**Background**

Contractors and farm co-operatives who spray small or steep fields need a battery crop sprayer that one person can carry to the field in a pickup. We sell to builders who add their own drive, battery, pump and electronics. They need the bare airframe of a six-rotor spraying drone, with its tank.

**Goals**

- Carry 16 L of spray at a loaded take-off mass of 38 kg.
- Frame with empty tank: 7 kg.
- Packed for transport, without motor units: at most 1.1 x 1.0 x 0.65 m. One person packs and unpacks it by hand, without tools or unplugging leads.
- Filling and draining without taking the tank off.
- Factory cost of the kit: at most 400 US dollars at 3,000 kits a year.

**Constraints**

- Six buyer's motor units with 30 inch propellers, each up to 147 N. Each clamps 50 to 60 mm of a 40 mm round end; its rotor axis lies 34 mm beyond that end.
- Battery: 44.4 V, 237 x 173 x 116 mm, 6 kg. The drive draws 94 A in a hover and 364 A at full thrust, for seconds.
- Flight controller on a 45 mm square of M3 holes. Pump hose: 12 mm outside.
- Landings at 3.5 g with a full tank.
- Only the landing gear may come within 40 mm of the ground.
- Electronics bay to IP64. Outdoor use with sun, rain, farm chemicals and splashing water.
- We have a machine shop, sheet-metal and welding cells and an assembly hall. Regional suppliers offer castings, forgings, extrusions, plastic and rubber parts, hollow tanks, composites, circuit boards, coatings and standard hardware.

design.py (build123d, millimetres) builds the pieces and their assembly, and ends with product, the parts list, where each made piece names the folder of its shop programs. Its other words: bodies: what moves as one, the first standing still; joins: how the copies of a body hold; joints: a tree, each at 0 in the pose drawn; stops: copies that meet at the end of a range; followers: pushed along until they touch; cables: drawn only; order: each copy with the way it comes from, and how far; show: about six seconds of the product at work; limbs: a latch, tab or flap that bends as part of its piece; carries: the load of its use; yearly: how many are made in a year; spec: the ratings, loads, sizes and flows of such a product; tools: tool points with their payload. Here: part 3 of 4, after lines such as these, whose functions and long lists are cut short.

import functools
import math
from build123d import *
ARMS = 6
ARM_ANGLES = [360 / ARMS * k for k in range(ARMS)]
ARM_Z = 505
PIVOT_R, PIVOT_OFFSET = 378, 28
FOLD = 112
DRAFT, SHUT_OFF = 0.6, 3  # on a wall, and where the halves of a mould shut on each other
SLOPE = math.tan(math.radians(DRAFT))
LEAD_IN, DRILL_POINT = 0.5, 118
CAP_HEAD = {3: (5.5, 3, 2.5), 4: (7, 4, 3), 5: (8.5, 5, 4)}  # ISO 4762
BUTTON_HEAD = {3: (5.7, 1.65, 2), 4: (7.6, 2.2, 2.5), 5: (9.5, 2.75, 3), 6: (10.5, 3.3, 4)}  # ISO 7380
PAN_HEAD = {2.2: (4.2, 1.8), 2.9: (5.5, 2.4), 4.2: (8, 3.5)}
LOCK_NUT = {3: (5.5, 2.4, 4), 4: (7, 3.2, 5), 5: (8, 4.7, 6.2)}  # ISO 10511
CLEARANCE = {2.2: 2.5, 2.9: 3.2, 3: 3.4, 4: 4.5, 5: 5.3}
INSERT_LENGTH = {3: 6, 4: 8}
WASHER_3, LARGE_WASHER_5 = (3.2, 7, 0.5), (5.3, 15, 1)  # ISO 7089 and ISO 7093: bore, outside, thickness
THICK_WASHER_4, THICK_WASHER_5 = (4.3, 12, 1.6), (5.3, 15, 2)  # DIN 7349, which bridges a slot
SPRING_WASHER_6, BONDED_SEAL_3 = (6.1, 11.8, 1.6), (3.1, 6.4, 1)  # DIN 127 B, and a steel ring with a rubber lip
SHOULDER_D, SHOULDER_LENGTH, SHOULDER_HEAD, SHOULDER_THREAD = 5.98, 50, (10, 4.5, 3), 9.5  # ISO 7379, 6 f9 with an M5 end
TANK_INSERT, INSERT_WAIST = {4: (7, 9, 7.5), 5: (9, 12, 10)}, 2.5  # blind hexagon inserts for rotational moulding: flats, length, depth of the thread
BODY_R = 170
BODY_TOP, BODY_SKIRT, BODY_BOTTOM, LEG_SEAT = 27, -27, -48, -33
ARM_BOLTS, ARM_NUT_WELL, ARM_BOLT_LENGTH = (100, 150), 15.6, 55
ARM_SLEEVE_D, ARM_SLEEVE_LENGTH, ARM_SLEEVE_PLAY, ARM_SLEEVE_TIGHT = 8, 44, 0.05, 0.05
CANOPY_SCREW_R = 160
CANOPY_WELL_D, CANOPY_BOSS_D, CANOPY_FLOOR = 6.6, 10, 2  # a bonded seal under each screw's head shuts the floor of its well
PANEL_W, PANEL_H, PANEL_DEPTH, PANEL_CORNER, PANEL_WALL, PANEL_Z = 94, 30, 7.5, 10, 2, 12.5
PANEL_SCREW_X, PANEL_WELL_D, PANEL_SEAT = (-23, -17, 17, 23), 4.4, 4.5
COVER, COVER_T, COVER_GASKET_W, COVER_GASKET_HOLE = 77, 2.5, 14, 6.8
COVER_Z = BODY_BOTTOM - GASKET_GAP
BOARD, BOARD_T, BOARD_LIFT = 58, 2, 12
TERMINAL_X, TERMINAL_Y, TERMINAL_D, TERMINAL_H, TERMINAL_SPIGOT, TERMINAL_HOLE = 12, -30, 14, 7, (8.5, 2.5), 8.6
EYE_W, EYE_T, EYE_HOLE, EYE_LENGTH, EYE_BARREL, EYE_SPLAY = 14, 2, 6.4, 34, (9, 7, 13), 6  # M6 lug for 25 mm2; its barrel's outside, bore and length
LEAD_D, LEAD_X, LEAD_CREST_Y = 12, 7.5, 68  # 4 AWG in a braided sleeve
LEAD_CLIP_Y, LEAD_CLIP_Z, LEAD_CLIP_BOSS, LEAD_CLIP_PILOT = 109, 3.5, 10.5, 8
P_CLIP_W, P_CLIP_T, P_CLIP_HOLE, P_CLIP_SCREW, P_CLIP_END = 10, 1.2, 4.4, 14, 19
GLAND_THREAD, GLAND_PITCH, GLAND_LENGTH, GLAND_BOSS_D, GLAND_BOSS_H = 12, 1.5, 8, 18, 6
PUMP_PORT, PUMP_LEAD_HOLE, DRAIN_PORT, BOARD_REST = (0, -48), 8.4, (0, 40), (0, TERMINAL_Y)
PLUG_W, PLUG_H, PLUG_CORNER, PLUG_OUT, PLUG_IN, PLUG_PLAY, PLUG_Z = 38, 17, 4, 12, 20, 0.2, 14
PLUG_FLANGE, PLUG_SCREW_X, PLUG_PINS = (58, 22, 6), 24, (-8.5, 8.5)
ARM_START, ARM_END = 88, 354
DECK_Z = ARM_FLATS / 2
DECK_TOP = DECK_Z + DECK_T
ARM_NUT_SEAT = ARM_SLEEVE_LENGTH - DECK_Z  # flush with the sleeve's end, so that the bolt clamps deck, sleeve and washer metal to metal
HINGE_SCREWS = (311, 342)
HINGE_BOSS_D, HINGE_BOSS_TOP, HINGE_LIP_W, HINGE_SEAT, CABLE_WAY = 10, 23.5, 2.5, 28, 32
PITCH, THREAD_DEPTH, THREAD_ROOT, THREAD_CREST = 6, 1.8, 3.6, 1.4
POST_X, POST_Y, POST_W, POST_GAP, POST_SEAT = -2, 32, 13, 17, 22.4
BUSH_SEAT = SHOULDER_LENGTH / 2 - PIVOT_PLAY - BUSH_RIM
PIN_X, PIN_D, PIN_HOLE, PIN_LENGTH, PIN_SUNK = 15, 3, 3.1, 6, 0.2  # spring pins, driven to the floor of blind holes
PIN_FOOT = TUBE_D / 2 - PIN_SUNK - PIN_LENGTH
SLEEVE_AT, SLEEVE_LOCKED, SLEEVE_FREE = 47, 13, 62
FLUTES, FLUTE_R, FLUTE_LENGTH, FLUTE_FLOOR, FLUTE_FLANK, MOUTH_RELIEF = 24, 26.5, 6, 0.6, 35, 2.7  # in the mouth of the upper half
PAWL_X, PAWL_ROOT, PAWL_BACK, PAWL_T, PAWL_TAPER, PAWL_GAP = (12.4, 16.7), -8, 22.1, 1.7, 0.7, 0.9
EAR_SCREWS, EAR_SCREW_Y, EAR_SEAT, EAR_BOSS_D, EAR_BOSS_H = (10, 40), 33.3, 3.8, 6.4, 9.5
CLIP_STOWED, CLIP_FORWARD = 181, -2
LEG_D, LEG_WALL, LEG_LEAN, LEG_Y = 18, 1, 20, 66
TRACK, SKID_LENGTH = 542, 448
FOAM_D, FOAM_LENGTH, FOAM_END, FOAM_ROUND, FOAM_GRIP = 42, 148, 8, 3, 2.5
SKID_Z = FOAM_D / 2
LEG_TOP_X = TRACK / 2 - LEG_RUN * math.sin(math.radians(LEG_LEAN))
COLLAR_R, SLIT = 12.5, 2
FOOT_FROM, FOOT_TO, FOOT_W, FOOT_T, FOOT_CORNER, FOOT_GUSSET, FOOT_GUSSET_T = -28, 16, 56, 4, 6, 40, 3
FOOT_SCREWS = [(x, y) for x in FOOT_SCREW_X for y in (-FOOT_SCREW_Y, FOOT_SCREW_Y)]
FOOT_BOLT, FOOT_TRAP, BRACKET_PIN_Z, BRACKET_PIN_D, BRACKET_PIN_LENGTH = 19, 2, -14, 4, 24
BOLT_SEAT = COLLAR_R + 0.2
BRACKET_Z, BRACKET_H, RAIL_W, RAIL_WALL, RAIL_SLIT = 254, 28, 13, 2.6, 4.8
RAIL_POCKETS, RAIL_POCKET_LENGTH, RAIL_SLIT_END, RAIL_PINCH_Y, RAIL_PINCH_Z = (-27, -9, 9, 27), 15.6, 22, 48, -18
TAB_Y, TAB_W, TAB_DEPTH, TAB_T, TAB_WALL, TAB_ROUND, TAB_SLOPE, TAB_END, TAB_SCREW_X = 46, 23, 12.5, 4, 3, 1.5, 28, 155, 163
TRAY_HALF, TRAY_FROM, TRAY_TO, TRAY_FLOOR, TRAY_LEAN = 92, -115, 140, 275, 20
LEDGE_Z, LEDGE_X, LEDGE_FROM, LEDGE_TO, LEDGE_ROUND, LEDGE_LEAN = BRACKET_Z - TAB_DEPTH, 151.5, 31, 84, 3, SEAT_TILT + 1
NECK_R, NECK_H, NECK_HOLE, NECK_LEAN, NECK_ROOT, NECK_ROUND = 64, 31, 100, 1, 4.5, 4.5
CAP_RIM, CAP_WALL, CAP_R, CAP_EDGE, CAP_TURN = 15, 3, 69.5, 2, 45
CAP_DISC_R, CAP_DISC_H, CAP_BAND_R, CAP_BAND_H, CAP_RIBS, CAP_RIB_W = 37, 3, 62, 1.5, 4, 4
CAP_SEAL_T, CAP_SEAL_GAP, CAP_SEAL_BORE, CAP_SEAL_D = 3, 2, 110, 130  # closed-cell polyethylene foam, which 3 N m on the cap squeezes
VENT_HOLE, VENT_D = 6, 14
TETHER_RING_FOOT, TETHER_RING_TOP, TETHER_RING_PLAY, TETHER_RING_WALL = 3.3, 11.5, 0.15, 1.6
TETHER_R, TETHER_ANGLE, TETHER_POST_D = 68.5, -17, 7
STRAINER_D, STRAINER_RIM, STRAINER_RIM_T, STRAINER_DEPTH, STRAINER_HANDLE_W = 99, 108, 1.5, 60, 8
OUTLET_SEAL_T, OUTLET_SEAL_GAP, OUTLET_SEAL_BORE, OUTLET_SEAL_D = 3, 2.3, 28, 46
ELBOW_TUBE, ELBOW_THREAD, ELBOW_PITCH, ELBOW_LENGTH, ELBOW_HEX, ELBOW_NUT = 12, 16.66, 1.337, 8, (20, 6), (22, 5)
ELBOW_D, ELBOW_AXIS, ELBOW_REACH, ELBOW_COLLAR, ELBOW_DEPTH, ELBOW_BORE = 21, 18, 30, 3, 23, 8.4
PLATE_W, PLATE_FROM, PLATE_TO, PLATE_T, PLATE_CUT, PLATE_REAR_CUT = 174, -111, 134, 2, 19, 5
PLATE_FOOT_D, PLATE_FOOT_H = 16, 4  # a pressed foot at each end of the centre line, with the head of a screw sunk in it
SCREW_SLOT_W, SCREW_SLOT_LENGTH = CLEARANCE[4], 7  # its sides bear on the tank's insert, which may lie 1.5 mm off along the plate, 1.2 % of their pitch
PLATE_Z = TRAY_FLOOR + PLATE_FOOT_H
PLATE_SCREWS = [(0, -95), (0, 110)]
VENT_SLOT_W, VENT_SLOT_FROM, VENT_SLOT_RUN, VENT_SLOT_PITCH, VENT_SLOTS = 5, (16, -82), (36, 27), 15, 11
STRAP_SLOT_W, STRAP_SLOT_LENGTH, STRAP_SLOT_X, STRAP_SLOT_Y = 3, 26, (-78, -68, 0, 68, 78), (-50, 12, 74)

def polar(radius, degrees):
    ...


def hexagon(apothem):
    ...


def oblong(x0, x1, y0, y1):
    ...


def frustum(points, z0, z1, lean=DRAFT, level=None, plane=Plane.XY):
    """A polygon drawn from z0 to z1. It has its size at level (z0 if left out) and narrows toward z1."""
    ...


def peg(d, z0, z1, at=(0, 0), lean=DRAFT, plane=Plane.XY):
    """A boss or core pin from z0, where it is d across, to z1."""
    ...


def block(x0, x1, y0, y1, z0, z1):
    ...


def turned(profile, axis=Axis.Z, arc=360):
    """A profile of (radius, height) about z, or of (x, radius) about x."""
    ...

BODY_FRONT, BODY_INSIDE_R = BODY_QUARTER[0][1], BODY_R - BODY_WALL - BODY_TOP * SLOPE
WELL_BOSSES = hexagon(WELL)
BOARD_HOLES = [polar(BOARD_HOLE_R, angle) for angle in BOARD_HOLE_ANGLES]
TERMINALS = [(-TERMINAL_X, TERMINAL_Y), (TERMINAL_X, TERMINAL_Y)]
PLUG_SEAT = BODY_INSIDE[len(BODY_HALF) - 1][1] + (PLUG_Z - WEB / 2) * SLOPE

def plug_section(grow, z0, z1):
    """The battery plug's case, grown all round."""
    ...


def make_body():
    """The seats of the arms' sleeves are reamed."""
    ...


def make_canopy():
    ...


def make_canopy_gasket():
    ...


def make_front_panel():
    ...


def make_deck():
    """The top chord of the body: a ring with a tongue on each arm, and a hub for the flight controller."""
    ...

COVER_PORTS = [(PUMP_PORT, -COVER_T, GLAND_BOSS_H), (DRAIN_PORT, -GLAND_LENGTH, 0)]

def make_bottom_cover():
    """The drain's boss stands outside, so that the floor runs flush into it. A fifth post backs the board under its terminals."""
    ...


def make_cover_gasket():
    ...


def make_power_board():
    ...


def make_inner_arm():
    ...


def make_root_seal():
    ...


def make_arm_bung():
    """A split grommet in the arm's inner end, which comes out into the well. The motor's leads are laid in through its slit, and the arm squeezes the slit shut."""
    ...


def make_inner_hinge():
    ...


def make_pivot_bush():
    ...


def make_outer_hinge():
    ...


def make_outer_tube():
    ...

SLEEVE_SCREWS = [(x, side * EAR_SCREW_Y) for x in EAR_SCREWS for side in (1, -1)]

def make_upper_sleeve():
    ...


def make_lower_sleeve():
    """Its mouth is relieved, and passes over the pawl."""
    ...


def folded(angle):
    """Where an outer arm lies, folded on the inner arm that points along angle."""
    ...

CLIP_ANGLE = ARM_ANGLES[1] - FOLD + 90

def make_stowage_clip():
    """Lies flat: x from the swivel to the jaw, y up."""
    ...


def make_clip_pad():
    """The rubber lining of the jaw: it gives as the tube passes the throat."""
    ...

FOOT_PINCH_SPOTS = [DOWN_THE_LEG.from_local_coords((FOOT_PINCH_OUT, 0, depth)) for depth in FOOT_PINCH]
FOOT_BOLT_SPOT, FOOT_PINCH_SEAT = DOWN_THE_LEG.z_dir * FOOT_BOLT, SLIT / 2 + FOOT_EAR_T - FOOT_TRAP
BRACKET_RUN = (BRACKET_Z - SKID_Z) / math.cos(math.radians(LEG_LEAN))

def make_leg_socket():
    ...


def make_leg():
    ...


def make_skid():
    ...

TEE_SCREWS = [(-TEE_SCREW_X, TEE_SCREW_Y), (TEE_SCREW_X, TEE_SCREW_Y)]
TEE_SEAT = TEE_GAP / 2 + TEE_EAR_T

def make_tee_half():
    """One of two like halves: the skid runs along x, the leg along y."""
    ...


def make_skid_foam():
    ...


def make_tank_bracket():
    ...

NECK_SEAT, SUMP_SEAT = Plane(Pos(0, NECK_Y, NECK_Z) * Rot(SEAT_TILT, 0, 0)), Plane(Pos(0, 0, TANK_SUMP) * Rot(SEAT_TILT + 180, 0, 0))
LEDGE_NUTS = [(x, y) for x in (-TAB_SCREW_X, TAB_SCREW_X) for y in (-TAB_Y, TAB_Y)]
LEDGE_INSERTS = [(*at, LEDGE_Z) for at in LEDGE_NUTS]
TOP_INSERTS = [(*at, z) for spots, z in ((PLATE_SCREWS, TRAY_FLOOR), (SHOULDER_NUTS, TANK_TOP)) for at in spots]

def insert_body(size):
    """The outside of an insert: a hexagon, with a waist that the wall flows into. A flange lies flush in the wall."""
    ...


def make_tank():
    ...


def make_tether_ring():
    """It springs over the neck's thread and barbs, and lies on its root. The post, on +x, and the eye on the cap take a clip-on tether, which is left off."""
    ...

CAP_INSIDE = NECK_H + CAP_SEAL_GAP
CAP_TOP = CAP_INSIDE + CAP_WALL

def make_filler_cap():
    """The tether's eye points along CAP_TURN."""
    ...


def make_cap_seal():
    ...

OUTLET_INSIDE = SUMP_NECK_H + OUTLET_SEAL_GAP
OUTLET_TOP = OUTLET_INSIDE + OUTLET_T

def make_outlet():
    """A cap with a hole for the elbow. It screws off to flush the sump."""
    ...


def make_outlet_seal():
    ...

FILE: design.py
PLATE_OUTLINE = [(PLATE_CUT - PLATE_W / 2, PLATE_FROM), (PLATE_W / 2 - PLATE_CUT, PLATE_FROM), (PLATE_W / 2, PLATE_FROM + PLATE_CUT), (PLATE_W / 2, PLATE_TO - PLATE_REAR_CUT),
                 (PLATE_W / 2 - PLATE_REAR_CUT, PLATE_TO), (PLATE_REAR_CUT - PLATE_W / 2, PLATE_TO), (-PLATE_W / 2, PLATE_TO - PLATE_REAR_CUT), (-PLATE_W / 2, PLATE_FROM + PLATE_CUT)]
PLATE_SLOTS = [((side * VENT_SLOT_FROM[0], y), (side * (VENT_SLOT_FROM[0] + VENT_SLOT_RUN[0]), y + VENT_SLOT_RUN[1]), VENT_SLOT_W)
               for side in (1, -1) for y in range(VENT_SLOT_FROM[1], VENT_SLOT_FROM[1] + VENT_SLOTS * VENT_SLOT_PITCH, VENT_SLOT_PITCH)]
PLATE_SLOTS += [((x, y - STRAP_SLOT_LENGTH / 2), (x, y + STRAP_SLOT_LENGTH / 2), STRAP_SLOT_W) for x in STRAP_SLOT_X for y in STRAP_SLOT_Y]  # for 25 mm straps


def make_battery_plate():
    with BuildPart() as plate:
        with BuildSketch():
            Polygon(*PLATE_OUTLINE, align=None)
            for a, b, width in PLATE_SLOTS:
                SlotCenterPoint((Vector(a) + Vector(b)) / 2, b, width, mode=Mode.SUBTRACT)
        extrude(amount=PLATE_T)
        add([peg(PLATE_FOOT_D, -PLATE_FOOT_H, 0, at, -45) for at in PLATE_SCREWS])
        add([peg(PLATE_FOOT_D, PLATE_T - PLATE_FOOT_H, PLATE_T, at, -45) for at in PLATE_SCREWS], mode=Mode.SUBTRACT)
        with BuildSketch():
            with Locations(*PLATE_SCREWS):
                SlotOverall(SCREW_SLOT_LENGTH, SCREW_SLOT_W, rotation=90)
        extrude(amount=-PLATE_FOOT_H, mode=Mode.SUBTRACT)
    return plate.part

# ---- Bought parts
def make_screw(size, length, button=False):
    d, high, key = (BUTTON_HEAD if button else CAP_HEAD)[size]
    head = [(d / 2, 0.15 * high), (0.42 * d, 0.55 * high), (0.27 * d, high)] if button else [(d / 2, 0.9 * high), (0.45 * d, high)]
    with BuildPart() as screw:
        add(turned([(0, -length), (0.38 * size, -length), (size / 2, 0.12 * size - length), (size / 2, 0), (d / 2, 0), *head, (0, high)]))
        with BuildSketch(Plane.XY.offset(high)):
            RegularPolygon(key / 2, 6, major_radius=False)
        extrude(amount=-0.55 * high, mode=Mode.SUBTRACT)
    return screw.part


def make_tapping_screw(size, length):
    d, high = PAN_HEAD[size]
    with BuildPart() as screw:
        add(turned([(0, -length), (0.1 * size, -length), (size / 2, 0.8 * size - length), (size / 2, 0), (d / 2, 0), (d / 2, 0.58 * high), (0.33 * d, high), (0, high)]))
        with BuildSketch(Plane.XY.offset(high)):
            Rectangle(d / 2, d / 8)
            Rectangle(d / 8, d / 2)
        extrude(amount=-high / 2, mode=Mode.SUBTRACT)
    return screw.part


def make_lock_nut(size):
    flats, body, high = LOCK_NUT[size]
    with BuildPart() as nut:
        add([frustum(hexagon(flats / 2), 0, body, 0), peg(0.94 * flats, body, high, lean=12)])
        Hole(size / 2)
    return nut.part


def make_ring(bore, outside, z0, z1):
    """A washer, spacer or threaded insert."""
    with BuildPart() as ring:
        add(peg(outside, z0, z1, lean=0))
        Hole(bore / 2)
    return ring.part


def make_pivot_bolt():
    """Its origin is the end of the shoulder."""
    d, high, key = SHOULDER_HEAD
    top = SHOULDER_LENGTH + high
    with BuildPart() as bolt:
        add(turned([(0, -SHOULDER_THREAD), (1.9, -SHOULDER_THREAD), (2.5, 0.6 - SHOULDER_THREAD), (2.5, 0), (SHOULDER_D / 2 - 0.2, 0), (SHOULDER_D / 2, 0.2), (SHOULDER_D / 2, SHOULDER_LENGTH),
                    (d / 2, SHOULDER_LENGTH), (d / 2, top - LEAD_IN), (d / 2 - LEAD_IN, top), (0, top)]))
        add(frustum(hexagon(key / 2), top, top - 0.55 * high, 0), mode=Mode.SUBTRACT)
    return bolt.part


def make_spring_pin(d, length):
    """ISO 8752, as fitted."""
    with BuildPart() as pin:
        Cylinder(d / 2, length)
        chamfer(pin.edges().filter_by(GeomType.CIRCLE), d / 10)
        Hole(d / 2 - d / 5)
        add(block(0, d, -d / 16, d / 16, -length, length), mode=Mode.SUBTRACT)
    return pin.part


def make_tank_insert(size):
    with BuildPart() as insert:
        add(insert_body(size))
        Hole(size / 2, TANK_INSERT[size][2])
    return insert.part


def make_port_plug():
    with BuildPart() as plug:
        add([peg(GLAND_THREAD, 0, -GLAND_LENGTH, lean=0), peg(16, 0, 3, lean=10)])
        add(block(-5, 5, -0.8, 0.8, 1, 3), mode=Mode.SUBTRACT)
    return plug.part


def make_drain_plug():
    """A labyrinth lets water out and the bay breathe, and keeps spray out; its inside is not drawn."""
    with BuildPart() as plug:
        add([peg(GLAND_THREAD, 0, -GLAND_LENGTH, lean=0), frustum(hexagon(8), 0, 6, 0)])
        add([peg(6, -GLAND_LENGTH, 1, lean=0), *[peg(2.5, side * 6, side * 8, (0, 3.5), 0, Plane.XZ) for side in (1, -1)]], mode=Mode.SUBTRACT)
    return plug.part


def make_terminal():
    """It stands on z = 0, with its spigot in the board."""
    spigot, long = TERMINAL_SPIGOT
    with BuildPart() as terminal:
        add([peg(TERMINAL_D, 0, TERMINAL_H, lean=0), peg(spigot, 0, -long, lean=0)])
        Hole(6 / 2)
    return terminal.part


EYE_END = EYE_LENGTH - EYE_W / 2


def make_cable_lug():
    """Its palm lies on z = 0, round the screw; the lead leaves along y."""
    outside, bore, long = EYE_BARREL
    axis, shoulder = (0, outside / 2), EYE_END - long
    with BuildPart() as lug:
        with BuildSketch():
            Circle(EYE_W / 2)
            Polygon((EYE_W / 2, 0), (EYE_W / 2, EYE_W / 2), (outside / 4, shoulder + 1), (-outside / 4, shoulder + 1), (-EYE_W / 2, EYE_W / 2), (-EYE_W / 2, 0), align=None)
            Circle(EYE_HOLE / 2, mode=Mode.SUBTRACT)
        extrude(amount=EYE_T)
        add(peg(outside - 0.1, -shoulder, -EYE_END, axis, 0, Plane.XZ))
        add(peg(bore, -shoulder - 1.5, -EYE_END, axis, 0, Plane.XZ), mode=Mode.SUBTRACT)
    return lug.part


def make_lead_clip():
    """A P-clip, drawn shut. It lies on z = 0 with the lead along y, and its screw is toward +x."""
    centre = (0, LEAD_D / 2 + P_CLIP_T)
    with BuildPart() as clip:
        with BuildSketch(Plane.XZ):
            with Locations(centre):
                Circle(LEAD_D / 2 + P_CLIP_T)
            Polygon(*oblong(0, P_CLIP_END, 0, 2 * P_CLIP_T + 0.1), align=None)
            with Locations(centre):
                Circle(LEAD_D / 2, mode=Mode.SUBTRACT)
            Polygon(*oblong(0, P_CLIP_END, P_CLIP_T, P_CLIP_T + 0.1), align=None, mode=Mode.SUBTRACT)
        extrude(amount=P_CLIP_W / 2, both=True)
        add(peg(P_CLIP_HOLE, 0, LEAD_D, (P_CLIP_SCREW, 0), 0), mode=Mode.SUBTRACT)
    return clip.part


def make_elbow_stud():
    """Its hexagon seats on z = 0, on an O-ring of its own."""
    flats, high = ELBOW_HEX
    with BuildPart() as stud:
        add([frustum(hexagon(flats / 2), 0, high, 0), peg(ELBOW_THREAD, 0, -ELBOW_LENGTH, lean=0), peg(ELBOW_BORE + 2, high, high + 4, lean=0)])
        chamfer(stud.edges().sort_by(Axis.Z)[0], LEAD_IN)
        Hole(ELBOW_BORE / 2)
    return stud.part


def make_elbow():
    """The part that swivels on the stud, with its release collar; the tube goes in from +x."""
    foot, axis, end = ELBOW_HEX[1] + 0.1, (0, ELBOW_AXIS), ELBOW_REACH - ELBOW_COLLAR
    with BuildPart() as elbow:
        with BuildSketch(Plane.XY.offset(foot)):
            Circle(ELBOW_D / 2 - LEAD_IN)
        extrude(amount=ELBOW_AXIS - foot)
        add([peg(ELBOW_D, -ELBOW_D / 2, end, axis, 0, Plane.YZ), peg(ELBOW_TUBE + 2, end, ELBOW_REACH, axis, 0, Plane.YZ), peg(ELBOW_TUBE + 4, end + 1, ELBOW_REACH, axis, 0, Plane.YZ)])
        fillet(elbow.edges().sort_by(Axis.X)[0], 2)
        add([peg(ELBOW_BORE + 2.1, foot, foot + 4, lean=0), peg(ELBOW_BORE - 0.1, foot, ELBOW_AXIS, lean=0), peg(ELBOW_BORE, -ELBOW_BORE / 2, end, axis, 0, Plane.YZ),
             peg(ELBOW_TUBE + 0.2, ELBOW_REACH - ELBOW_DEPTH, ELBOW_REACH, axis, 0, Plane.YZ)], mode=Mode.SUBTRACT)
    return elbow.part


def make_elbow_nut():
    flats, high = ELBOW_NUT
    with BuildPart() as nut:
        add(frustum(hexagon(flats / 2), 0, high, 0))
        Hole(ELBOW_THREAD / 2)
    return nut.part


def make_battery_plug():
    """Its flange lies against the inside of the wall, at z = 0."""
    width, high, thick = PLUG_FLANGE
    with BuildPart() as plug:
        with BuildSketch():
            RectangleRounded(width, high, PLUG_CORNER)
            with Locations((-PLUG_SCREW_X, 0), (PLUG_SCREW_X, 0)):
                Circle(3 / 2, mode=Mode.SUBTRACT)
        extrude(amount=-thick)
        add(plug_section(0, -PLUG_IN, PLUG_OUT))
        add([peg(10, PLUG_OUT, -thick, (x, 0), 0) for x in PLUG_PINS], mode=Mode.SUBTRACT)
    return plug.part


def make_vent():
    with BuildPart() as vent:
        add(turned([(1, -CAP_WALL - 2.5), (VENT_HOLE / 2 - 0.5, -CAP_WALL - 2.5), (VENT_HOLE / 2 + 0.6, -CAP_WALL), (VENT_HOLE / 2 + 0.2, -CAP_WALL), (VENT_HOLE / 2 + 0.2, 0),
                    (VENT_D / 2, 0), (VENT_D / 2 - 1, 1.6), (1, 2.2)]))
    return vent.part


def make_strainer():
    """Its rim lies on z = 0, and a bar across its mouth is the handle."""
    mouth, floor = STRAINER_D / 2, STRAINER_D / 2 - 14
    with BuildPart() as basket:
        add(turned([(0, -STRAINER_DEPTH), (floor, -STRAINER_DEPTH), (mouth, 0), (STRAINER_RIM / 2, 0), (STRAINER_RIM / 2, STRAINER_RIM_T), (mouth - 0.5, STRAINER_RIM_T),
                    (floor - 0.7, 1 - STRAINER_DEPTH), (0, 1 - STRAINER_DEPTH)]))
        with GridLocations(9, 9, 5, 5):  # the mesh
            Hole(3)
        add(block(-mouth, mouth, -STRAINER_HANDLE_W / 2, STRAINER_HANDLE_W / 2, 0, STRAINER_RIM_T))
    return basket.part


# ---- Places
FLIP = Rot(180, 0, 0)
BODY_AT = Pos(0, 0, ARM_Z)
ARM_AT = [BODY_AT * Rot(0, 0, angle) for angle in ARM_ANGLES]
HINGE_AT = [arm * Pos(PIVOT_R, 0, 0) for arm in ARM_AT]
PIVOT_AT = [hinge * Pos(0, -PIVOT_OFFSET, 0) for hinge in HINGE_AT]
SWIVEL_AT = [hinge * Pos(POST_X, POST_Y, 0) for hinge in HINGE_AT]
OUTER_AT = [folded(angle) for angle in ARM_ANGLES]
SLEEVE_PLACES = [outer * Pos(SLEEVE_AT, 0, 0) for outer in OUTER_AT]
CLIP_AT = [swivel * Rot(0, 0, CLIP_ANGLE) * Rot(90, 0, 0) for swivel in SWIVEL_AT]
COVER_AT = BODY_AT * Pos(0, 0, COVER_Z)
PANEL_AT = BODY_AT * Pos(0, (BODY_TOP - PANEL_Z) * SLOPE - BODY_FRONT, PANEL_Z) * Rot(90 + DRAFT, 0, 0)
SIDES = [Rot(0, 0, 0), Rot(0, 0, 180)]
GEAR_AT = [side * Pos(TRACK / 2, 0, SKID_Z) * Rot(0, -LEG_LEAN, 0) for side in SIDES]  # z up the legs, x outward
LEG_AT = [gear * Pos(0, y, 0) for gear in GEAR_AT for y in (-LEG_Y, LEG_Y)]
FOOT_AT = [side * Pos(LEG_TOP_X, y, ARM_Z + LEG_SEAT) for side in SIDES for y in (-LEG_Y, LEG_Y)]
TEE_AT = [leg * Plane.YZ.location for leg in LEG_AT]
BRACKET_AT = [gear * Pos(0, 0, BRACKET_RUN) for gear in GEAR_AT]
NECK_AT, SUMP_AT = NECK_SEAT.location, SUMP_SEAT.location
PLUG_AT = BODY_AT * Pos(0, PLUG_SEAT, PLUG_Z) * Rot(-90 - DRAFT, 0, 0)
TERMINAL_AT = [COVER_AT * Pos(*at, BOARD_LIFT + BOARD_T) for at in TERMINALS]
EYE_AT = [terminal * Pos(0, 0, TERMINAL_H) * Rot(0, 0, side * EYE_SPLAY) for terminal, side in zip(TERMINAL_AT, (-1, 1))]
LEAD_CLIP_AT = [BODY_AT * Pos(side * LEAD_X, LEAD_CLIP_Y, LEAD_CLIP_Z) * Rot(0, 0, 90 - 90 * side) for side in (-1, 1)]
ELBOW_AT = SUMP_AT * Pos(0, 0, OUTLET_TOP) * Rot(0, 0, -90)
OUTWARD = 2 * [Rot(90, 0, 0), Rot(-90, 0, 0)]  # at each leg, away from the other leg of its side
PINCH_AT = [foot * Pos(spot) * out for foot, out in zip(FOOT_AT, OUTWARD) for spot in FOOT_PINCH_SPOTS]
FOOT_BOLT_AT = [foot * Pos(FOOT_BOLT_SPOT) * out for foot, out in zip(FOOT_AT, OUTWARD)]
# The faces that the brackets' pinch screws bear on: all the heads, then all the nuts.
RAIL_SEATS = [place * Pos(0, y, RAIL_PINCH_Z) * Rot(0, turn, 0) * Pos(0, 0, RAIL_W / 2) for turn in (90, -90) for place in BRACKET_AT for y in (-RAIL_PINCH_Y, RAIL_PINCH_Y)]
ON_WASHER = Pos(0, 0, WASHER_3[2])

if __name__ == "__main__":
    inner_arm, root_seal, inner_hinge, pivot_bush = make_inner_arm(), make_root_seal(), make_inner_hinge(), make_pivot_bush()
    outer_hinge, outer_tube, tube_pin, clip = make_outer_hinge(), make_outer_tube(), make_spring_pin(PIN_D, PIN_LENGTH), make_stowage_clip()
    upper_sleeve, lower_sleeve, clip_pad, arm_bung = make_upper_sleeve(), make_lower_sleeve(), make_clip_pad(), make_arm_bung()
    leg_socket, leg, skid, tee_half, foam, bracket = make_leg_socket(), make_leg(), make_skid(), make_tee_half(), make_skid_foam(), make_tank_bracket()
    insert_3, insert_4 = (make_ring(size, size + 1, 0, -INSERT_LENGTH[size]) for size in (3, 4))
    tank_insert_4, tank_insert_5 = (make_tank_insert(size) for size in (4, 5))
    nut_3, nut_5 = (make_lock_nut(size) for size in (3, 5))
    cover_screw, long_cover_screw = (make_screw(3, length, True) for length in (8, 10))
    pinch_screw, rail_screw, cross_bolt, swivel_bolt = (make_screw(3, length) for length in (16, 20, 30, 50))
    arm_bolt, foot_screw, tank_screw, plate_screw = make_screw(5, ARM_BOLT_LENGTH), make_screw(4, 12), make_screw(5, 12, True), make_screw(4, 10, True)
    sleeve_screw, board_screw, tether_screw = (make_tapping_screw(2.9, length) for length in (13, 9.5, 6.5))
    panel_screw, clip_screw, terminal_screw = make_tapping_screw(2.2, 9.5), make_tapping_screw(4.2, 9.5), make_screw(6, 10, True)
    washer_3, large_washer, plate_washer, tank_washer, spring_washer, bonded_seal = (
        make_ring(bore, outside, 0, thick) for bore, outside, thick in (WASHER_3, LARGE_WASHER_5, THICK_WASHER_4, THICK_WASHER_5, SPRING_WASHER_6, BONDED_SEAL_3))
    terminal, cable_lug, lead_clip = make_terminal(), make_cable_lug(), make_lead_clip()
    arm_sleeve, pivot_bolt, bracket_pin = make_ring(CLEARANCE[5], ARM_SLEEVE_D, 0, -ARM_SLEEVE_LENGTH), make_pivot_bolt(), make_spring_pin(BRACKET_PIN_D, BRACKET_PIN_LENGTH)
    assembly = Compound(children=[
        BODY_AT * make_body(),  # Body-1
        BODY_AT * make_canopy(),  # Canopy-1
        BODY_AT * Pos(0, 0, BODY_TOP) * make_canopy_gasket(),  # Canopy gasket-1
        *[arm * Pos(CANOPY_SCREW_R, 0, DECK_TOP + CANOPY_FLOOR) * bonded_seal for arm in ARM_AT],  # Screw seal
        *[arm * Pos(CANOPY_SCREW_R, 0, DECK_TOP + CANOPY_FLOOR + BONDED_SEAL_3[2]) * long_cover_screw for arm in ARM_AT],  # Canopy screw
        PANEL_AT * make_front_panel(),  # Front panel-1
        *[PANEL_AT * Pos(x, 0, PANEL_SEAT) * panel_screw for x in PANEL_SCREW_X],  # Panel screw
        BODY_AT * Pos(0, 0, DECK_Z) * make_deck(),  # Deck-1
        COVER_AT * make_bottom_cover(),  # Bottom cover-1
        COVER_AT * make_cover_gasket(),  # Cover gasket-1
        *[BODY_AT * Pos(*at, BODY_BOTTOM) * FLIP * insert_3 for at in WELL_BOSSES],  # Cover insert
        *[COVER_AT * Pos(*at, -COVER_T) * FLIP * long_cover_screw for at in WELL_BOSSES],  # Cover screw
        COVER_AT * Pos(*PUMP_PORT, -COVER_T) * FLIP * make_port_plug(),  # Port plug-1
        COVER_AT * Pos(*DRAIN_PORT, -GLAND_LENGTH) * FLIP * make_drain_plug(),  # Drain plug-1
        COVER_AT * Pos(0, 0, BOARD_LIFT) * make_power_board(),  # Power board-1
        *[COVER_AT * Pos(*at, BOARD_LIFT + BOARD_T) * board_screw for at in BOARD_HOLES],  # Board screw
        *[place * terminal for place in TERMINAL_AT],  # Board terminal
        *[place * cable_lug for place in EYE_AT],  # Cable lug
        *[place * Pos(0, 0, EYE_T) * spring_washer for place in EYE_AT],  # Terminal washer
        *[place * Pos(0, 0, EYE_T + SPRING_WASHER_6[2]) * terminal_screw for place in EYE_AT],  # Terminal screw
        *[place * lead_clip for place in LEAD_CLIP_AT],  # Lead clip
        *[place * Pos(P_CLIP_SCREW, 0, 2 * P_CLIP_T + 0.1) * clip_screw for place in LEAD_CLIP_AT],  # Clip screw
        PLUG_AT * make_battery_plug(),  # Battery plug-1
        *[BODY_AT * Pos(x, BODY_FRONT - (BODY_TOP - PLUG_Z) * SLOPE, PLUG_Z) * Rot(-90, 0, 0) * cover_screw for x in (-PLUG_SCREW_X, PLUG_SCREW_X)],  # Plug screw
        *[arm * inner_arm for arm in ARM_AT],  # Inner arm
        *[arm * Pos(BODY_R - BODY_TOP * SLOPE, 0, 0) * Plane.YZ.location * root_seal for arm in ARM_AT],  # Root seal
        *[arm * Pos(ARM_START, 0, 0) * arm_bung for arm in ARM_AT],  # Arm bung
        *[arm * Pos(r, 0, DECK_Z) * arm_sleeve for arm in ARM_AT for r in ARM_BOLTS],  # Arm sleeve
        *[arm * FLIP * Pos(r, 0, ARM_NUT_SEAT) * large_washer for arm in ARM_AT for r in ARM_BOLTS],  # Arm washer
        *[arm * Pos(r, 0, DECK_TOP) * arm_bolt for arm in ARM_AT for r in ARM_BOLTS],  # Arm bolt
        *[arm * FLIP * Pos(r, 0, ARM_NUT_SEAT + LARGE_WASHER_5[2]) * nut_5 for arm in ARM_AT for r in ARM_BOLTS],  # Arm nut
        *[hinge * inner_hinge for hinge in HINGE_AT],  # Inner hinge
        *[arm * Rot(turn, 0, 0) * Pos(r, 0, HINGE_BOSS_TOP) * cover_screw for arm in ARM_AT for turn in (0, 90, 180, 270) for r in HINGE_SCREWS],  # Hinge screw
        *[pivot * Rot(turn, 0, 0) * Pos(0, 0, BUSH_SEAT) * pivot_bush for pivot in PIVOT_AT for turn in (0, 180)],  # Pivot bush
        *[pivot * Pos(0, 0, -SHOULDER_LENGTH / 2) * pivot_bolt for pivot in PIVOT_AT],  # Pivot bolt
        *[pivot * FLIP * Pos(0, 0, SHOULDER_LENGTH / 2) * nut_5 for pivot in PIVOT_AT],  # Pivot nut
        *[outer * outer_hinge for outer in OUTER_AT],  # Outer hinge
        *[outer * outer_tube for outer in OUTER_AT],  # Outer tube
        *[outer * Rot(turn, 0, 0) * Pos(PIN_X, 0, PIN_FOOT + PIN_LENGTH / 2) * tube_pin for outer in OUTER_AT for turn in (0, 180)],  # Tube pin
        *[sleeve * upper_sleeve for sleeve in SLEEVE_PLACES],  # Upper sleeve
        *[sleeve * FLIP * lower_sleeve for sleeve in SLEEVE_PLACES],  # Lower sleeve
        *[sleeve * Pos(*at, EAR_SEAT) * sleeve_screw for sleeve in SLEEVE_PLACES for at in SLEEVE_SCREWS],  # Sleeve screw
        *[place * clip for place in CLIP_AT],  # Stowage clip
        *[place * clip_pad for place in CLIP_AT],  # Clip pad
        *[swivel * Pos(0, 0, POST_SEAT) * swivel_bolt for swivel in SWIVEL_AT],  # Swivel bolt
        *[swivel * FLIP * Pos(0, 0, POST_SEAT) * nut_3 for swivel in SWIVEL_AT],  # Swivel nut
        *[foot * leg_socket for foot in FOOT_AT],  # Leg socket
        *[foot * Pos(*at, 0) * FLIP * insert_4 for foot in FOOT_AT for at in FOOT_SCREWS],  # Socket insert
        *[foot * Pos(*at, -FOOT_T) * FLIP * foot_screw for foot in FOOT_AT for at in FOOT_SCREWS],  # Socket screw
        *[place * Pos(0, 0, FOOT_PINCH_SEAT) * pinch_screw for place in PINCH_AT],  # Pinch screw
        *[place * FLIP * Pos(0, 0, FOOT_PINCH_SEAT) * nut_3 for place in PINCH_AT],  # Pinch nut
        *[place * Pos(0, 0, BOLT_SEAT) * cross_bolt for place in FOOT_BOLT_AT],  # Leg bolt
        *[place * FLIP * Pos(0, 0, BOLT_SEAT) * nut_3 for place in FOOT_BOLT_AT],  # Leg nut
        *[place * Pos(0, 0, LEG_D / 2) * leg for place in LEG_AT],  # Leg
        *[gear * Plane.YZ.location * skid for gear in GEAR_AT],  # Skid
        *[tee * Rot(0, turn, 0) * tee_half for tee in TEE_AT for turn in (0, 180)],  # Tee half
        *[tee * Pos(*at, TEE_SEAT) * pinch_screw for tee in TEE_AT for at in TEE_SCREWS],  # Tee screw
        *[tee * Pos(*at, -TEE_SEAT) * FLIP * nut_3 for tee in TEE_AT for at in TEE_SCREWS],  # Tee nut
        *[tee * Pos(0, 0, BOLT_SEAT) * cross_bolt for tee in TEE_AT],  # Skid bolt
        *[tee * Pos(0, 0, -BOLT_SEAT) * FLIP * nut_3 for tee in TEE_AT],  # Skid nut
        *[gear * Rot(turn, 0, 0) * Pos(0, 0, SKID_LENGTH / 2 + FOAM_END - FOAM_LENGTH) * foam for gear in GEAR_AT for turn in (90, -90)],  # Skid foam
        *[place * bracket for place in BRACKET_AT],  # Tank bracket
        *[place * Pos(0, side * (LEG_Y + COLLAR_R - BRACKET_PIN_LENGTH / 2), BRACKET_PIN_Z) * Rot(90, 0, 0) * bracket_pin for place in BRACKET_AT for side in (-1, 1)],  # Bracket pin
        *[seat * washer_3 for seat in RAIL_SEATS],  # Bracket washer
        *[seat * ON_WASHER * rail_screw for seat in RAIL_SEATS[:4]],  # Bracket screw
        *[seat * ON_WASHER * nut_3 for seat in RAIL_SEATS[4:]],  # Bracket nut
        Pos(0, 0, 0) * make_tank(),  # Tank-1
        *[Pos(at) * tank_insert_5 for at in LEDGE_INSERTS],  # Ledge insert
        *[Pos(at) * tank_insert_4 for at in TOP_INSERTS],  # Top insert
        *[Pos(*at, LEDGE_Z + TAB_T) * tank_washer for at in LEDGE_NUTS],  # Tank washer
        *[Pos(*at, LEDGE_Z + TAB_T + THICK_WASHER_5[2]) * tank_screw for at in LEDGE_NUTS],  # Tank screw
        NECK_AT * Rot(0, 0, TETHER_ANGLE) * make_tether_ring(),  # Tether ring-1
        NECK_AT * Pos(*polar(TETHER_R, TETHER_ANGLE), TETHER_RING_TOP) * tether_screw,  # Tether screw-1
        NECK_AT * Pos(0, 0, NECK_H) * make_strainer(),  # Strainer-1
        NECK_AT * Rot(0, 0, -CAP_TURN) * make_filler_cap(),  # Filler cap-1
        NECK_AT * Pos(0, 0, CAP_INSIDE - CAP_SEAL_T) * make_cap_seal(),  # Cap seal-1
        NECK_AT * Pos(0, 0, CAP_TOP + CAP_DISC_H) * make_vent(),  # Vent-1
        SUMP_AT * make_outlet(),  # Outlet-1
        SUMP_AT * Pos(0, 0, OUTLET_INSIDE - OUTLET_SEAL_T) * make_outlet_seal(),  # Outlet seal-1
        ELBOW_AT * make_elbow_stud(),  # Elbow stud-1
        ELBOW_AT * make_elbow(),  # Elbow-1
        SUMP_AT * Pos(0, 0, OUTLET_INSIDE) * FLIP * make_elbow_nut(),  # Elbow nut-1
        Pos(0, 0, PLATE_Z) * make_battery_plate(),  # Battery plate-1
        *[Pos(*at, TRAY_FLOOR + PLATE_T) * plate_washer for at in PLATE_SCREWS],  # Plate washer
        *[Pos(*at, TRAY_FLOOR + PLATE_T + THICK_WASHER_4[2]) * plate_screw for at in PLATE_SCREWS],  # Plate screw
    ])


# ---- The product
def made(folder, material, finish, **more):
    return {"folder": folder, "material": material, "finish": finish, **more}


def thread(male, d, pitch, start, end):
    return {"male": male, "d": d, "pitch": pitch, "from": list(start), "to": list(end)}


NYLON, NATURAL = "#1c1c1e plastic", "#e6e6e0 plastic"
ELBOW = {"bought": "push-in elbow G3/8 for 12 mm tube, swivelling, acetal with FKM seals", "material": "acetal (POM)", "finish": "black plastic"}
PIECES = {
    "Body": made("body", "PA6-GF30", "#2a2a2c plastic"),
    "Canopy": made("canopy", "ASA", "#2a55e0 plastic"),
    "Canopy gasket": made("canopy_gasket", "foam", "black rubber"),
    "Front panel": made("front_panel", "ASA", NYLON),
    "Deck": made("deck", "aluminium 6061-T6", "black anodised"),
    "Bottom cover": made("bottom_cover", "PA6-GF30", NYLON, threads=[thread(False, GLAND_THREAD, GLAND_PITCH, (*at, z0), (*at, z1)) for at, z0, z1 in COVER_PORTS]),
    "Cover gasket": made("cover_gasket", "foam", "black rubber"),
    "Power board": made("power_board", "FR4", "black plastic"),
    "Inner arm": made("inner_arm", "aluminium 6063-T6", "black anodised"),
    "Root seal": made("root_seal", "rubber EPDM", "black rubber"),
    "Arm bung": made("arm_bung", "rubber EPDM", "black rubber"),
    "Inner hinge": made("inner_hinge", "PA6-GF30", NYLON),
    "Pivot bush": made("pivot_bush", "brass C360", "brass"),
    "Outer hinge": made("outer_hinge", "PA6-GF30", NYLON),
    "Upper sleeve": made("upper_sleeve", "PA6-GF30", NYLON),
    "Lower sleeve": made("lower_sleeve", "PA6-GF30", NYLON),
    "Stowage clip": made("stowage_clip", "PA6", NYLON),
    "Clip pad": made("clip_pad", "rubber EPDM", "black rubber"),
    "Leg socket": made("leg_socket", "PA6-GF30", NYLON),
    "Leg": made("leg", "aluminium 6061-T6", "black anodised"),
    "Skid": made("skid", "aluminium 6061-T6", "black anodised"),
    "Tee half": made("tee_half", "PA6-GF30", NYLON),
    "Skid foam": made("skid_foam", "foam", "#262628 rubber"),
    "Tank bracket": made("tank_bracket", "PA6-GF30", NYLON),
    "Tank": made("tank", "HDPE", NATURAL),
    "Tether ring": made("tether_ring", "PP", NYLON),
    "Filler cap": made("filler_cap", "PP", NYLON),
    "Cap seal": made("cap_seal", "foam", "#e6e6e0 rubber"),
    "Outlet": made("outlet", "PP", NYLON),
    "Outlet seal": made("outlet_seal", "rubber EPDM", "black rubber"),
    "Battery plate": made("battery_plate", "aluminium 5052-H32", "black anodised"),
    "Outer tube": {"bought": "roll-wrapped carbon-fibre tube 40 x 37, cut to 395 and cross-drilled", "material": "carbon fibre", "finish": "#18181a paint", "grams": 111},
    "Battery plug": {"bought": "panel-mounted anti-spark battery plug with 10 mm contacts and a flange gasket, 180 A steady, 400 A for 60 s", "material": "PA6", "finish": "black plastic", "grams": 60,
                     "threads": [thread(False, 3, 0.5, (x, 0, 0), (x, 0, -PLUG_FLANGE[2])) for x in (-PLUG_SCREW_X, PLUG_SCREW_X)]},
    "Vent": {"bought": "snap-in tank breather valve 14 for a 6 mm hole, lets in 5 L/min of air", "material": "rubber FKM", "finish": "black rubber", "grams": 1},
    "Strainer": {"bought": "filler strainer basket 100 x 60 with a handle, 40 mesh", "material": "PP", "finish": "white plastic", "grams": 19},
    **{name: {"bought": f"{kind} hexagon insert M{size} for rotational moulding", "material": "stainless steel 304", "finish": "blackened steel", "grams": grams,
              "threads": [thread(False, size, pitch, (0, 0, 0), (0, 0, -TANK_INSERT[size][2]))]}
       for name, kind, size, pitch, grams in (("Ledge insert", "flanged blind", 5, 0.8, 4.9), ("Top insert", "blind", 4, 0.7, 1.9))},
    "Arm sleeve": {"bought": "round spacer M5 x 44, plain, outside 8", "material": "aluminium 6061-T6", "finish": "aluminium", "grams": 3.4},
    "Pivot bolt": {"bought": "shoulder screw ISO 7379 6 x 50, M5", "material": "stainless steel 304", "finish": "stainless steel", "grams": 15,
                   "threads": [thread(True, 5, 0.8, (0, 0, 0), (0, 0, -SHOULDER_THREAD))]},
    **{name: {"bought": f"slotted spring pin ISO 8752 {d} x {length}, heavy duty", "material": "stainless steel 420", "finish": "blackened steel", "grams": grams}
       for name, d, length, grams in (("Tube pin", PIN_D, PIN_LENGTH, 0.2), ("Bracket pin", BRACKET_PIN_D, BRACKET_PIN_LENGTH, 1.4))},
    **{name: {"bought": bought, "material": "stainless steel 304", "finish": "stainless steel", "grams": grams} for name, bought, grams in (
        ("Arm washer", "large washer ISO7093 M5, 15 x 1", 1.2), ("Tank washer", "thick washer DIN 7349 M5, 15 x 2", 2.4), ("Plate washer", "thick washer DIN 7349 M4, 12 x 1.6", 1.2),
        ("Terminal washer", "spring lock washer M6, DIN 127 B, 6.1 x 11.8 x 1.6", 0.9), ("Screw seal", "bonded seal 3.1 x 6.4 x 1, stainless with an EPDM lip", 0.15))},
    **{name: {"bought": bought, "material": "PA6", "finish": "black plastic", "grams": grams, "threads": [thread(True, GLAND_THREAD, GLAND_PITCH, (0, 0, 0), (0, 0, -GLAND_LENGTH))]}
       for name, bought, grams in (("Port plug", "blanking plug M12 x 1.5 with sealing lip, nylon", 1.4), ("Drain plug", "breather drain plug M12 x 1.5 with sealing lip, nylon, IP66", 2))},
    "Board terminal": {"bought": "solder-in power terminal M6, 14 x 7, tinned, 200 A steady", "material": "brass C360", "finish": "tin", "grams": 8,
                       "threads": [thread(False, 6, 1, (0, 0, TERMINAL_H), (0, 0, -TERMINAL_SPIGOT[1]))]},
    "Cable lug": {"bought": "crimp ring terminal M6 for 25 mm2 (4 AWG), tinned copper", "material": "copper", "finish": "tin", "grams": 6.6},
    "Lead clip": {"bought": "nylon P-clip 12 mm, 10 wide, M4, black", "material": "PA6", "finish": "black plastic", "grams": 0.95, "flexible": True},

    "Elbow stud": ELBOW | {"grams": 4, "threads": [thread(True, ELBOW_THREAD, ELBOW_PITCH, (0, 0, 0), (0, 0, -ELBOW_LENGTH))]},
    "Elbow": ELBOW | {"grams": 14},
    "Elbow nut": {"bought": "lock nut G3/8, 22 across flats", "material": "PP", "finish": "black plastic", "grams": 1,
                  "threads": [thread(False, ELBOW_THREAD, ELBOW_PITCH, (0, 0, 0), (0, 0, ELBOW_NUT[1]))]},
    "Canopy screw": {"bought": "ISO7380 M3x10", "material": "stainless steel 304", "finish": "blackened steel"},
    "Panel screw": {"bought": "TAPPING 2.2x9.5", "finish": "blackened steel"},
}
STAINLESS = {
    "Plug screw": "ISO7380 M3x8", "Cover screw": "ISO7380 M3x10", "Hinge screw": "ISO7380 M3x8", "Swivel bolt": "ISO4762 M3x50",
    "Tank screw": "ISO7380 M5x12", "Plate screw": "ISO7380 M4x10", "Terminal screw": "ISO7380 M6x10", "Arm bolt": f"ISO4762 M5x{ARM_BOLT_LENGTH}", "Socket screw": "ISO4762 M4x12",
    "Pinch screw": "ISO4762 M3x16", "Tee screw": "ISO4762 M3x16", "Bracket screw": "ISO4762 M3x20", "Skid bolt": "ISO4762 M3x30", "Leg bolt": "ISO4762 M3x30",
    "Board screw": "TAPPING 2.9x9.5", "Sleeve screw": "TAPPING 2.9x13", "Clip screw": "TAPPING 4.2x9.5", "Tether screw": "TAPPING 2.9x6.5", "Arm nut": "ISO7040 M5", "Pivot nut": "ISO7040 M5",
    "Bracket washer": "ISO7089 M3", **dict.fromkeys(("Swivel nut", "Pinch nut", "Leg nut", "Tee nut", "Skid nut", "Bracket nut"), "ISO10511 M3")}
PIECES |= {name: {"bought": size, "material": "stainless steel 304", "finish": "stainless steel"} for name, size in STAINLESS.items()}
PIECES |= {f"{name} insert": {"bought": f"INSERT M{size}x{INSERT_LENGTH[size]}"} for name, size in (("Cover", 3), ("Socket", 4))}


def copies(name, count, group=1):
    """The names of count copies of a piece: those of the first, second ... arm, leg or side."""
    return [f"{name}-{count * (group - 1) + k + 1}" for k in range(count)]


def spot(place, *at):
    return [round(v, 3) for v in (place * Pos(*at)).position]


def way(place, *direction):
    return [round(v, 5) for v in (place * Pos(*direction)).position - place.position]


def put(names, place, direction, travel):
    return {"put": names, "from": way(place, *direction), "travel": travel}


UP, DOWN, FLOOR = (0, 0, 1), (0, 0, -1), Location()
NUMBERS = range(1, ARMS + 1)
ahead, behind = (lambda k: k % ARMS + 1), (lambda k: (k - 2) % ARMS + 1)  # arm k folds into the clip of the arm behind it
LOCKED, FREE = ((at - SLEEVE_AT) / PITCH * 360 for at in (SLEEVE_LOCKED, SLEEVE_FREE))
STOWED = CLIP_STOWED - CLIP_ANGLE
BODIES, JOINS, JOINTS, STOPS, LIMBS, FOLLOWERS, ORDER = {"frame": ["Body-1"]}, [], [], [], [], [], []

# Body: inserts, then each inner arm with its hinge half, clip, seal and bung
# The inserts are knurled and melted in
# The sleeves are bedded in sealant where they pass the arm's walls, so that water in the arm's bore stays there.
# The canopy's screws come with a dry nylon patch all round, since liquid threadlocker cracks ASA.
# Every other screw that goes into an insert, the plug or an inner arm gets medium threadlocker; the other machine screws have lock nuts.
ORDER += [{"put": ["Body-1"]}, put(copies("Cover insert", ARMS) + copies("Socket insert", 16), FLOOR, DOWN, 15)]
JOINS += [[insert, "Body-1", "press"] for name, count in (("Cover", ARMS), ("Socket", 16)) for insert in copies(f"{name} insert", count)]
for k, arm in zip(NUMBERS, ARM_AT):
    screws, bushes, sleeves = copies("Hinge screw", 8, k), copies("Pivot bush", 2, k), copies("Arm sleeve", 2, k)
    ORDER += [{"group": f"clip {k} with its pad", "steps": [{"put": [f"Stowage clip-{k}"]}, put([f"Clip pad-{k}"], CLIP_AT[k - 1], UP, 20)]},
              {"group": f"inner arm {k}", "steps": [
        {"put": [f"Inner hinge-{k}"]}, put(bushes[:1], arm, UP, 12), put(bushes[1:], arm, DOWN, 12), put([f"Inner arm-{k}"], arm, (-1, 0, 0), 60),
        *[put(screws[2 * side:2 * side + 2], arm * Rot(90 * side, 0, 0), UP, 15) for side in range(4)],
        put([f"@clip {k} with its pad"], arm, (0, 1, 0), 25), put([f"Swivel nut-{k}"], arm, DOWN, 15), put([f"Swivel bolt-{k}"], arm, UP, 60),
        put([f"Root seal-{k}"], arm, (-1, 0, 0), 95), put([f"Arm bung-{k}"], arm, (-1, 0, 0), 15)]},
        put([f"@inner arm {k}"], arm, (1, 0, 0), 95), put(sleeves, FLOOR, UP, 55)]
    JOINS += [[f"Root seal-{k}", f"Inner arm-{k}", "press"], [f"Root seal-{k}", "Body-1", "press"], [f"Arm bung-{k}", f"Inner arm-{k}", "press"],
              *[join for sleeve in sleeves for join in ([sleeve, "Body-1", "press"], [sleeve, f"Inner arm-{k}", "glue"])],
              *[[bush, f"Inner hinge-{k}", "press"] for bush in bushes]]  # the bushes are knurled

# Power board, plug and deck. The terminals are soldered in with the board's other parts, and the plug's leads get their lugs on the bench.
ORDER += [{"group": "board", "steps": [{"put": ["Power board-1"]}, put(copies("Board terminal", 2), FLOOR, UP, 15)]},
          {"group": "power", "steps": [{"put": ["Bottom cover-1"]}, put(["Cover gasket-1"], FLOOR, UP, 20), put(["Port plug-1", "Drain plug-1"], FLOOR, DOWN, 15),
                                       put(["@board"], FLOOR, UP, 15), put(copies("Board screw", 4), FLOOR, UP, 15)]},
          put(["@power"], FLOOR, DOWN, 45), put(copies("Cover screw", ARMS), FLOOR, DOWN, 15),
          {"put": ["Battery plug-1"], "path": [way(PLUG_AT, 0, 0, -PLUG_OUT - 2), [0, 0, 35]]}, put(copies("Plug screw", 2), FLOOR, (0, 1, 0), 15),
          *[put(copies(name, 2), FLOOR, UP, 70) for name in ("Cable lug", "Terminal washer", "Terminal screw", "Lead clip", "Clip screw")],
          put(["Deck-1"], FLOOR, UP, 15), put(copies("Arm bolt", 2 * ARMS), FLOOR, UP, 65),
          put(copies("Arm washer", 2 * ARMS), FLOOR, DOWN, 30), put(copies("Arm nut", 2 * ARMS), FLOOR, DOWN, 30)]
JOINS += [[terminal, "Power board-1", "solder"] for terminal in copies("Board terminal", 2)]

# Outer arms, each with its sleeve. Spigot and shell are abraded and flamed, and the tube is bedded in epoxy on both. Thread and wedge get a film of dry silicone.
PAWL_BOX = [[PAWL_X[0] - PAWL_GAP / 2, -FLUTE_R, PAWL_ROOT + LEAD_IN], [PAWL_X[1] + PAWL_GAP / 2, PAWL_GAP / 2 - PAWL_BACK, -PAWL_ROOT]]
for k, outer, pivot, swivel in zip(NUMBERS, OUTER_AT, PIVOT_AT, SWIVEL_AT):
    pins, clip_name, held = copies("Tube pin", 2, k), f"Stowage clip-{k}", [f"Outer tube-{k}", f"Clip pad-{behind(k)}"]
    BODIES[f"arm {k}"] = [f"Outer hinge-{k}", f"Outer tube-{k}", *pins]
    BODIES[f"sleeve {k}"] = [f"Upper sleeve-{k}", f"Lower sleeve-{k}", *copies("Sleeve screw", 4, k)]
    BODIES[f"clip {k}"] = [clip_name, f"Clip pad-{k}"]
    JOINS += [[f"Outer tube-{k}", f"Outer hinge-{k}", "glue"], [f"Clip pad-{k}", clip_name, "glue"], *[[pin, f"Outer hinge-{k}", "press"] for pin in pins]]
    next_aside = {f"fold {ahead(k)}": FOLD / 2}  # the next arm's end lies across this arm's line
    JOINTS += [
        {"name": f"fold {k}", "type": "hinge", "on": "frame", "moves": f"arm {k}", "at": spot(pivot, 0, 0, 0), "axis": UP, "range": [0, FOLD], "after": next_aside | {f"lock {k}": FREE}, "holds_by": held},
        {"name": f"lock {k}", "type": "screw", "on": f"arm {k}", "moves": f"sleeve {k}", "at": spot(outer, SLEEVE_AT, 0, 0), "axis": way(outer, 1, 0, 0), "pitch": PITCH, "range": [LOCKED, FREE],
         # Off its thread the sleeve slides loose along the tube, as far as the clip or the motor; the range ends where it comes free
         "comes_out": True, "after": next_aside | {f"fold {k}": FOLD, f"swivel {k}": STOWED}},
        {"name": f"swivel {k}", "type": "hinge", "on": "frame", "moves": f"clip {k}", "at": spot(swivel, 0, 0, 0), "axis": UP, "range": [CLIP_FORWARD - CLIP_ANGLE, STOWED],
         "after": next_aside, "holds_by": [f"Inner hinge-{k}", clip_name]}]
    LIMBS += [{"name": f"pawl {k}", "of": f"Outer hinge-{k}", "box": PAWL_BOX, "at": spot(outer, sum(PAWL_X) / 2, -PAWL_BACK - PAWL_T / 2, PAWL_ROOT), "axis": way(outer, -1, 0, 0), "range": [0, 2.7]}]
    FOLLOWERS += [{"joint": f"pawl {k}", "between": [f"Outer hinge-{k}", f"Upper sleeve-{k}"], "toward": -1}]
    STOPS += [{"joint": f"fold {k}", "at": FOLD, "between": [f"Outer hinge-{k}", f"Inner hinge-{k}"]}, {"joint": f"fold {k}", "at": 0, "between": held}]
    ORDER += [{"group": f"outer arm {k}", "steps": [
        {"put": [f"Outer hinge-{k}"]}, put([f"Outer tube-{k}"], outer, (1, 0, 0), 60), put(pins[:1], outer, UP, 12), put(pins[1:], outer, DOWN, 12),
        put([f"Lower sleeve-{k}"], outer, DOWN, 35), put([f"Upper sleeve-{k}"], outer, UP, 35), put(copies("Sleeve screw", 4, k), outer, UP, 40)]},
        put([f"@outer arm {k}"], outer, (0, 1, 0), 70), put([f"Pivot bolt-{k}"], FLOOR, UP, 70), put([f"Pivot nut-{k}"], FLOOR, DOWN, 15)]

# Panel and canopy
ORDER += [put(["Front panel-1"], PANEL_AT, UP, 15), put(copies("Panel screw", 4), PANEL_AT, UP, 15),
          put(["Canopy gasket-1"], FLOOR, UP, 15), put(["Canopy-1"], FLOOR, UP, 30), put(copies("Screw seal", ARMS), FLOOR, UP, 35), put(copies("Canopy screw", ARMS), FLOOR, UP, 35)]
JOINS += [["Canopy gasket-1", "Body-1", "glue"], ["Cover gasket-1", "Bottom cover-1", "glue"]]

# Landing gear: each side is built on the bench, and screwed under the body
for side, gear in enumerate(GEAR_AT, 1):
    legs, sockets, halves, foams = copies("Leg", 2, side), copies("Leg socket", 2, side), copies("Tee half", 4, side), copies("Skid foam", 2, side)
    steps = [{"put": [f"Tank bracket-{side}"]}, put(legs, gear, DOWN, 260), *[put([pin], gear, (0, out, 0), 30) for pin, out in zip(copies("Bracket pin", 2, side), (-1, 1))],
             put(copies("Bracket washer", 2, side), gear, (1, 0, 0), 15), put(copies("Bracket screw", 2, side), gear, (1, 0, 0), 25),
             put(copies("Bracket washer", 2, side + 2), gear, (-1, 0, 0), 15), put(copies("Bracket nut", 2, side), gear, (-1, 0, 0), 15), put(sockets, gear, UP, 50)]
    for k, out in ((2 * side - 1, -1), (2 * side, 1)):
        steps += [put([f"Leg nut-{k}", *copies("Pinch nut", 2, k)], gear, (0, -out, 0), 15), put([f"Leg bolt-{k}", *copies("Pinch screw", 2, k)], gear, (0, out, 0), 35)]
    steps += [put(halves[1::2], gear, (-1, 0, 0), 20), put([f"Skid-{side}"], gear, (1, 0, 0), 25), put(halves[::2], gear, (1, 0, 0), 20),
              put(copies("Tee screw", 4, side) + copies("Skid bolt", 2, side), gear, (1, 0, 0), 45), put(copies("Tee nut", 4, side) + copies("Skid nut", 2, side), gear, (-1, 0, 0), 15),
              put(foams[:1], gear, (0, -1, 0), FOAM_LENGTH), put(foams[1:], gear, (0, 1, 0), FOAM_LENGTH)]
    ORDER += [{"group": f"gear {side}", "steps": steps}, put([f"@gear {side}"], FLOOR, DOWN, 35), put(copies("Socket screw", 8, side), FLOOR, DOWN, 20)]
    JOINS += [[sleeve, f"Skid-{side}", "press"] for sleeve in foams]
    for leg_name, socket, half, pin in zip(legs, sockets, halves[::2], copies("Bracket pin", 2, side)):
        JOINS += [[socket, leg_name, "clamp"], [f"Tank bracket-{side}", leg_name, "clamp"], [half, leg_name, "clamp"], [pin, leg_name, "press"]]
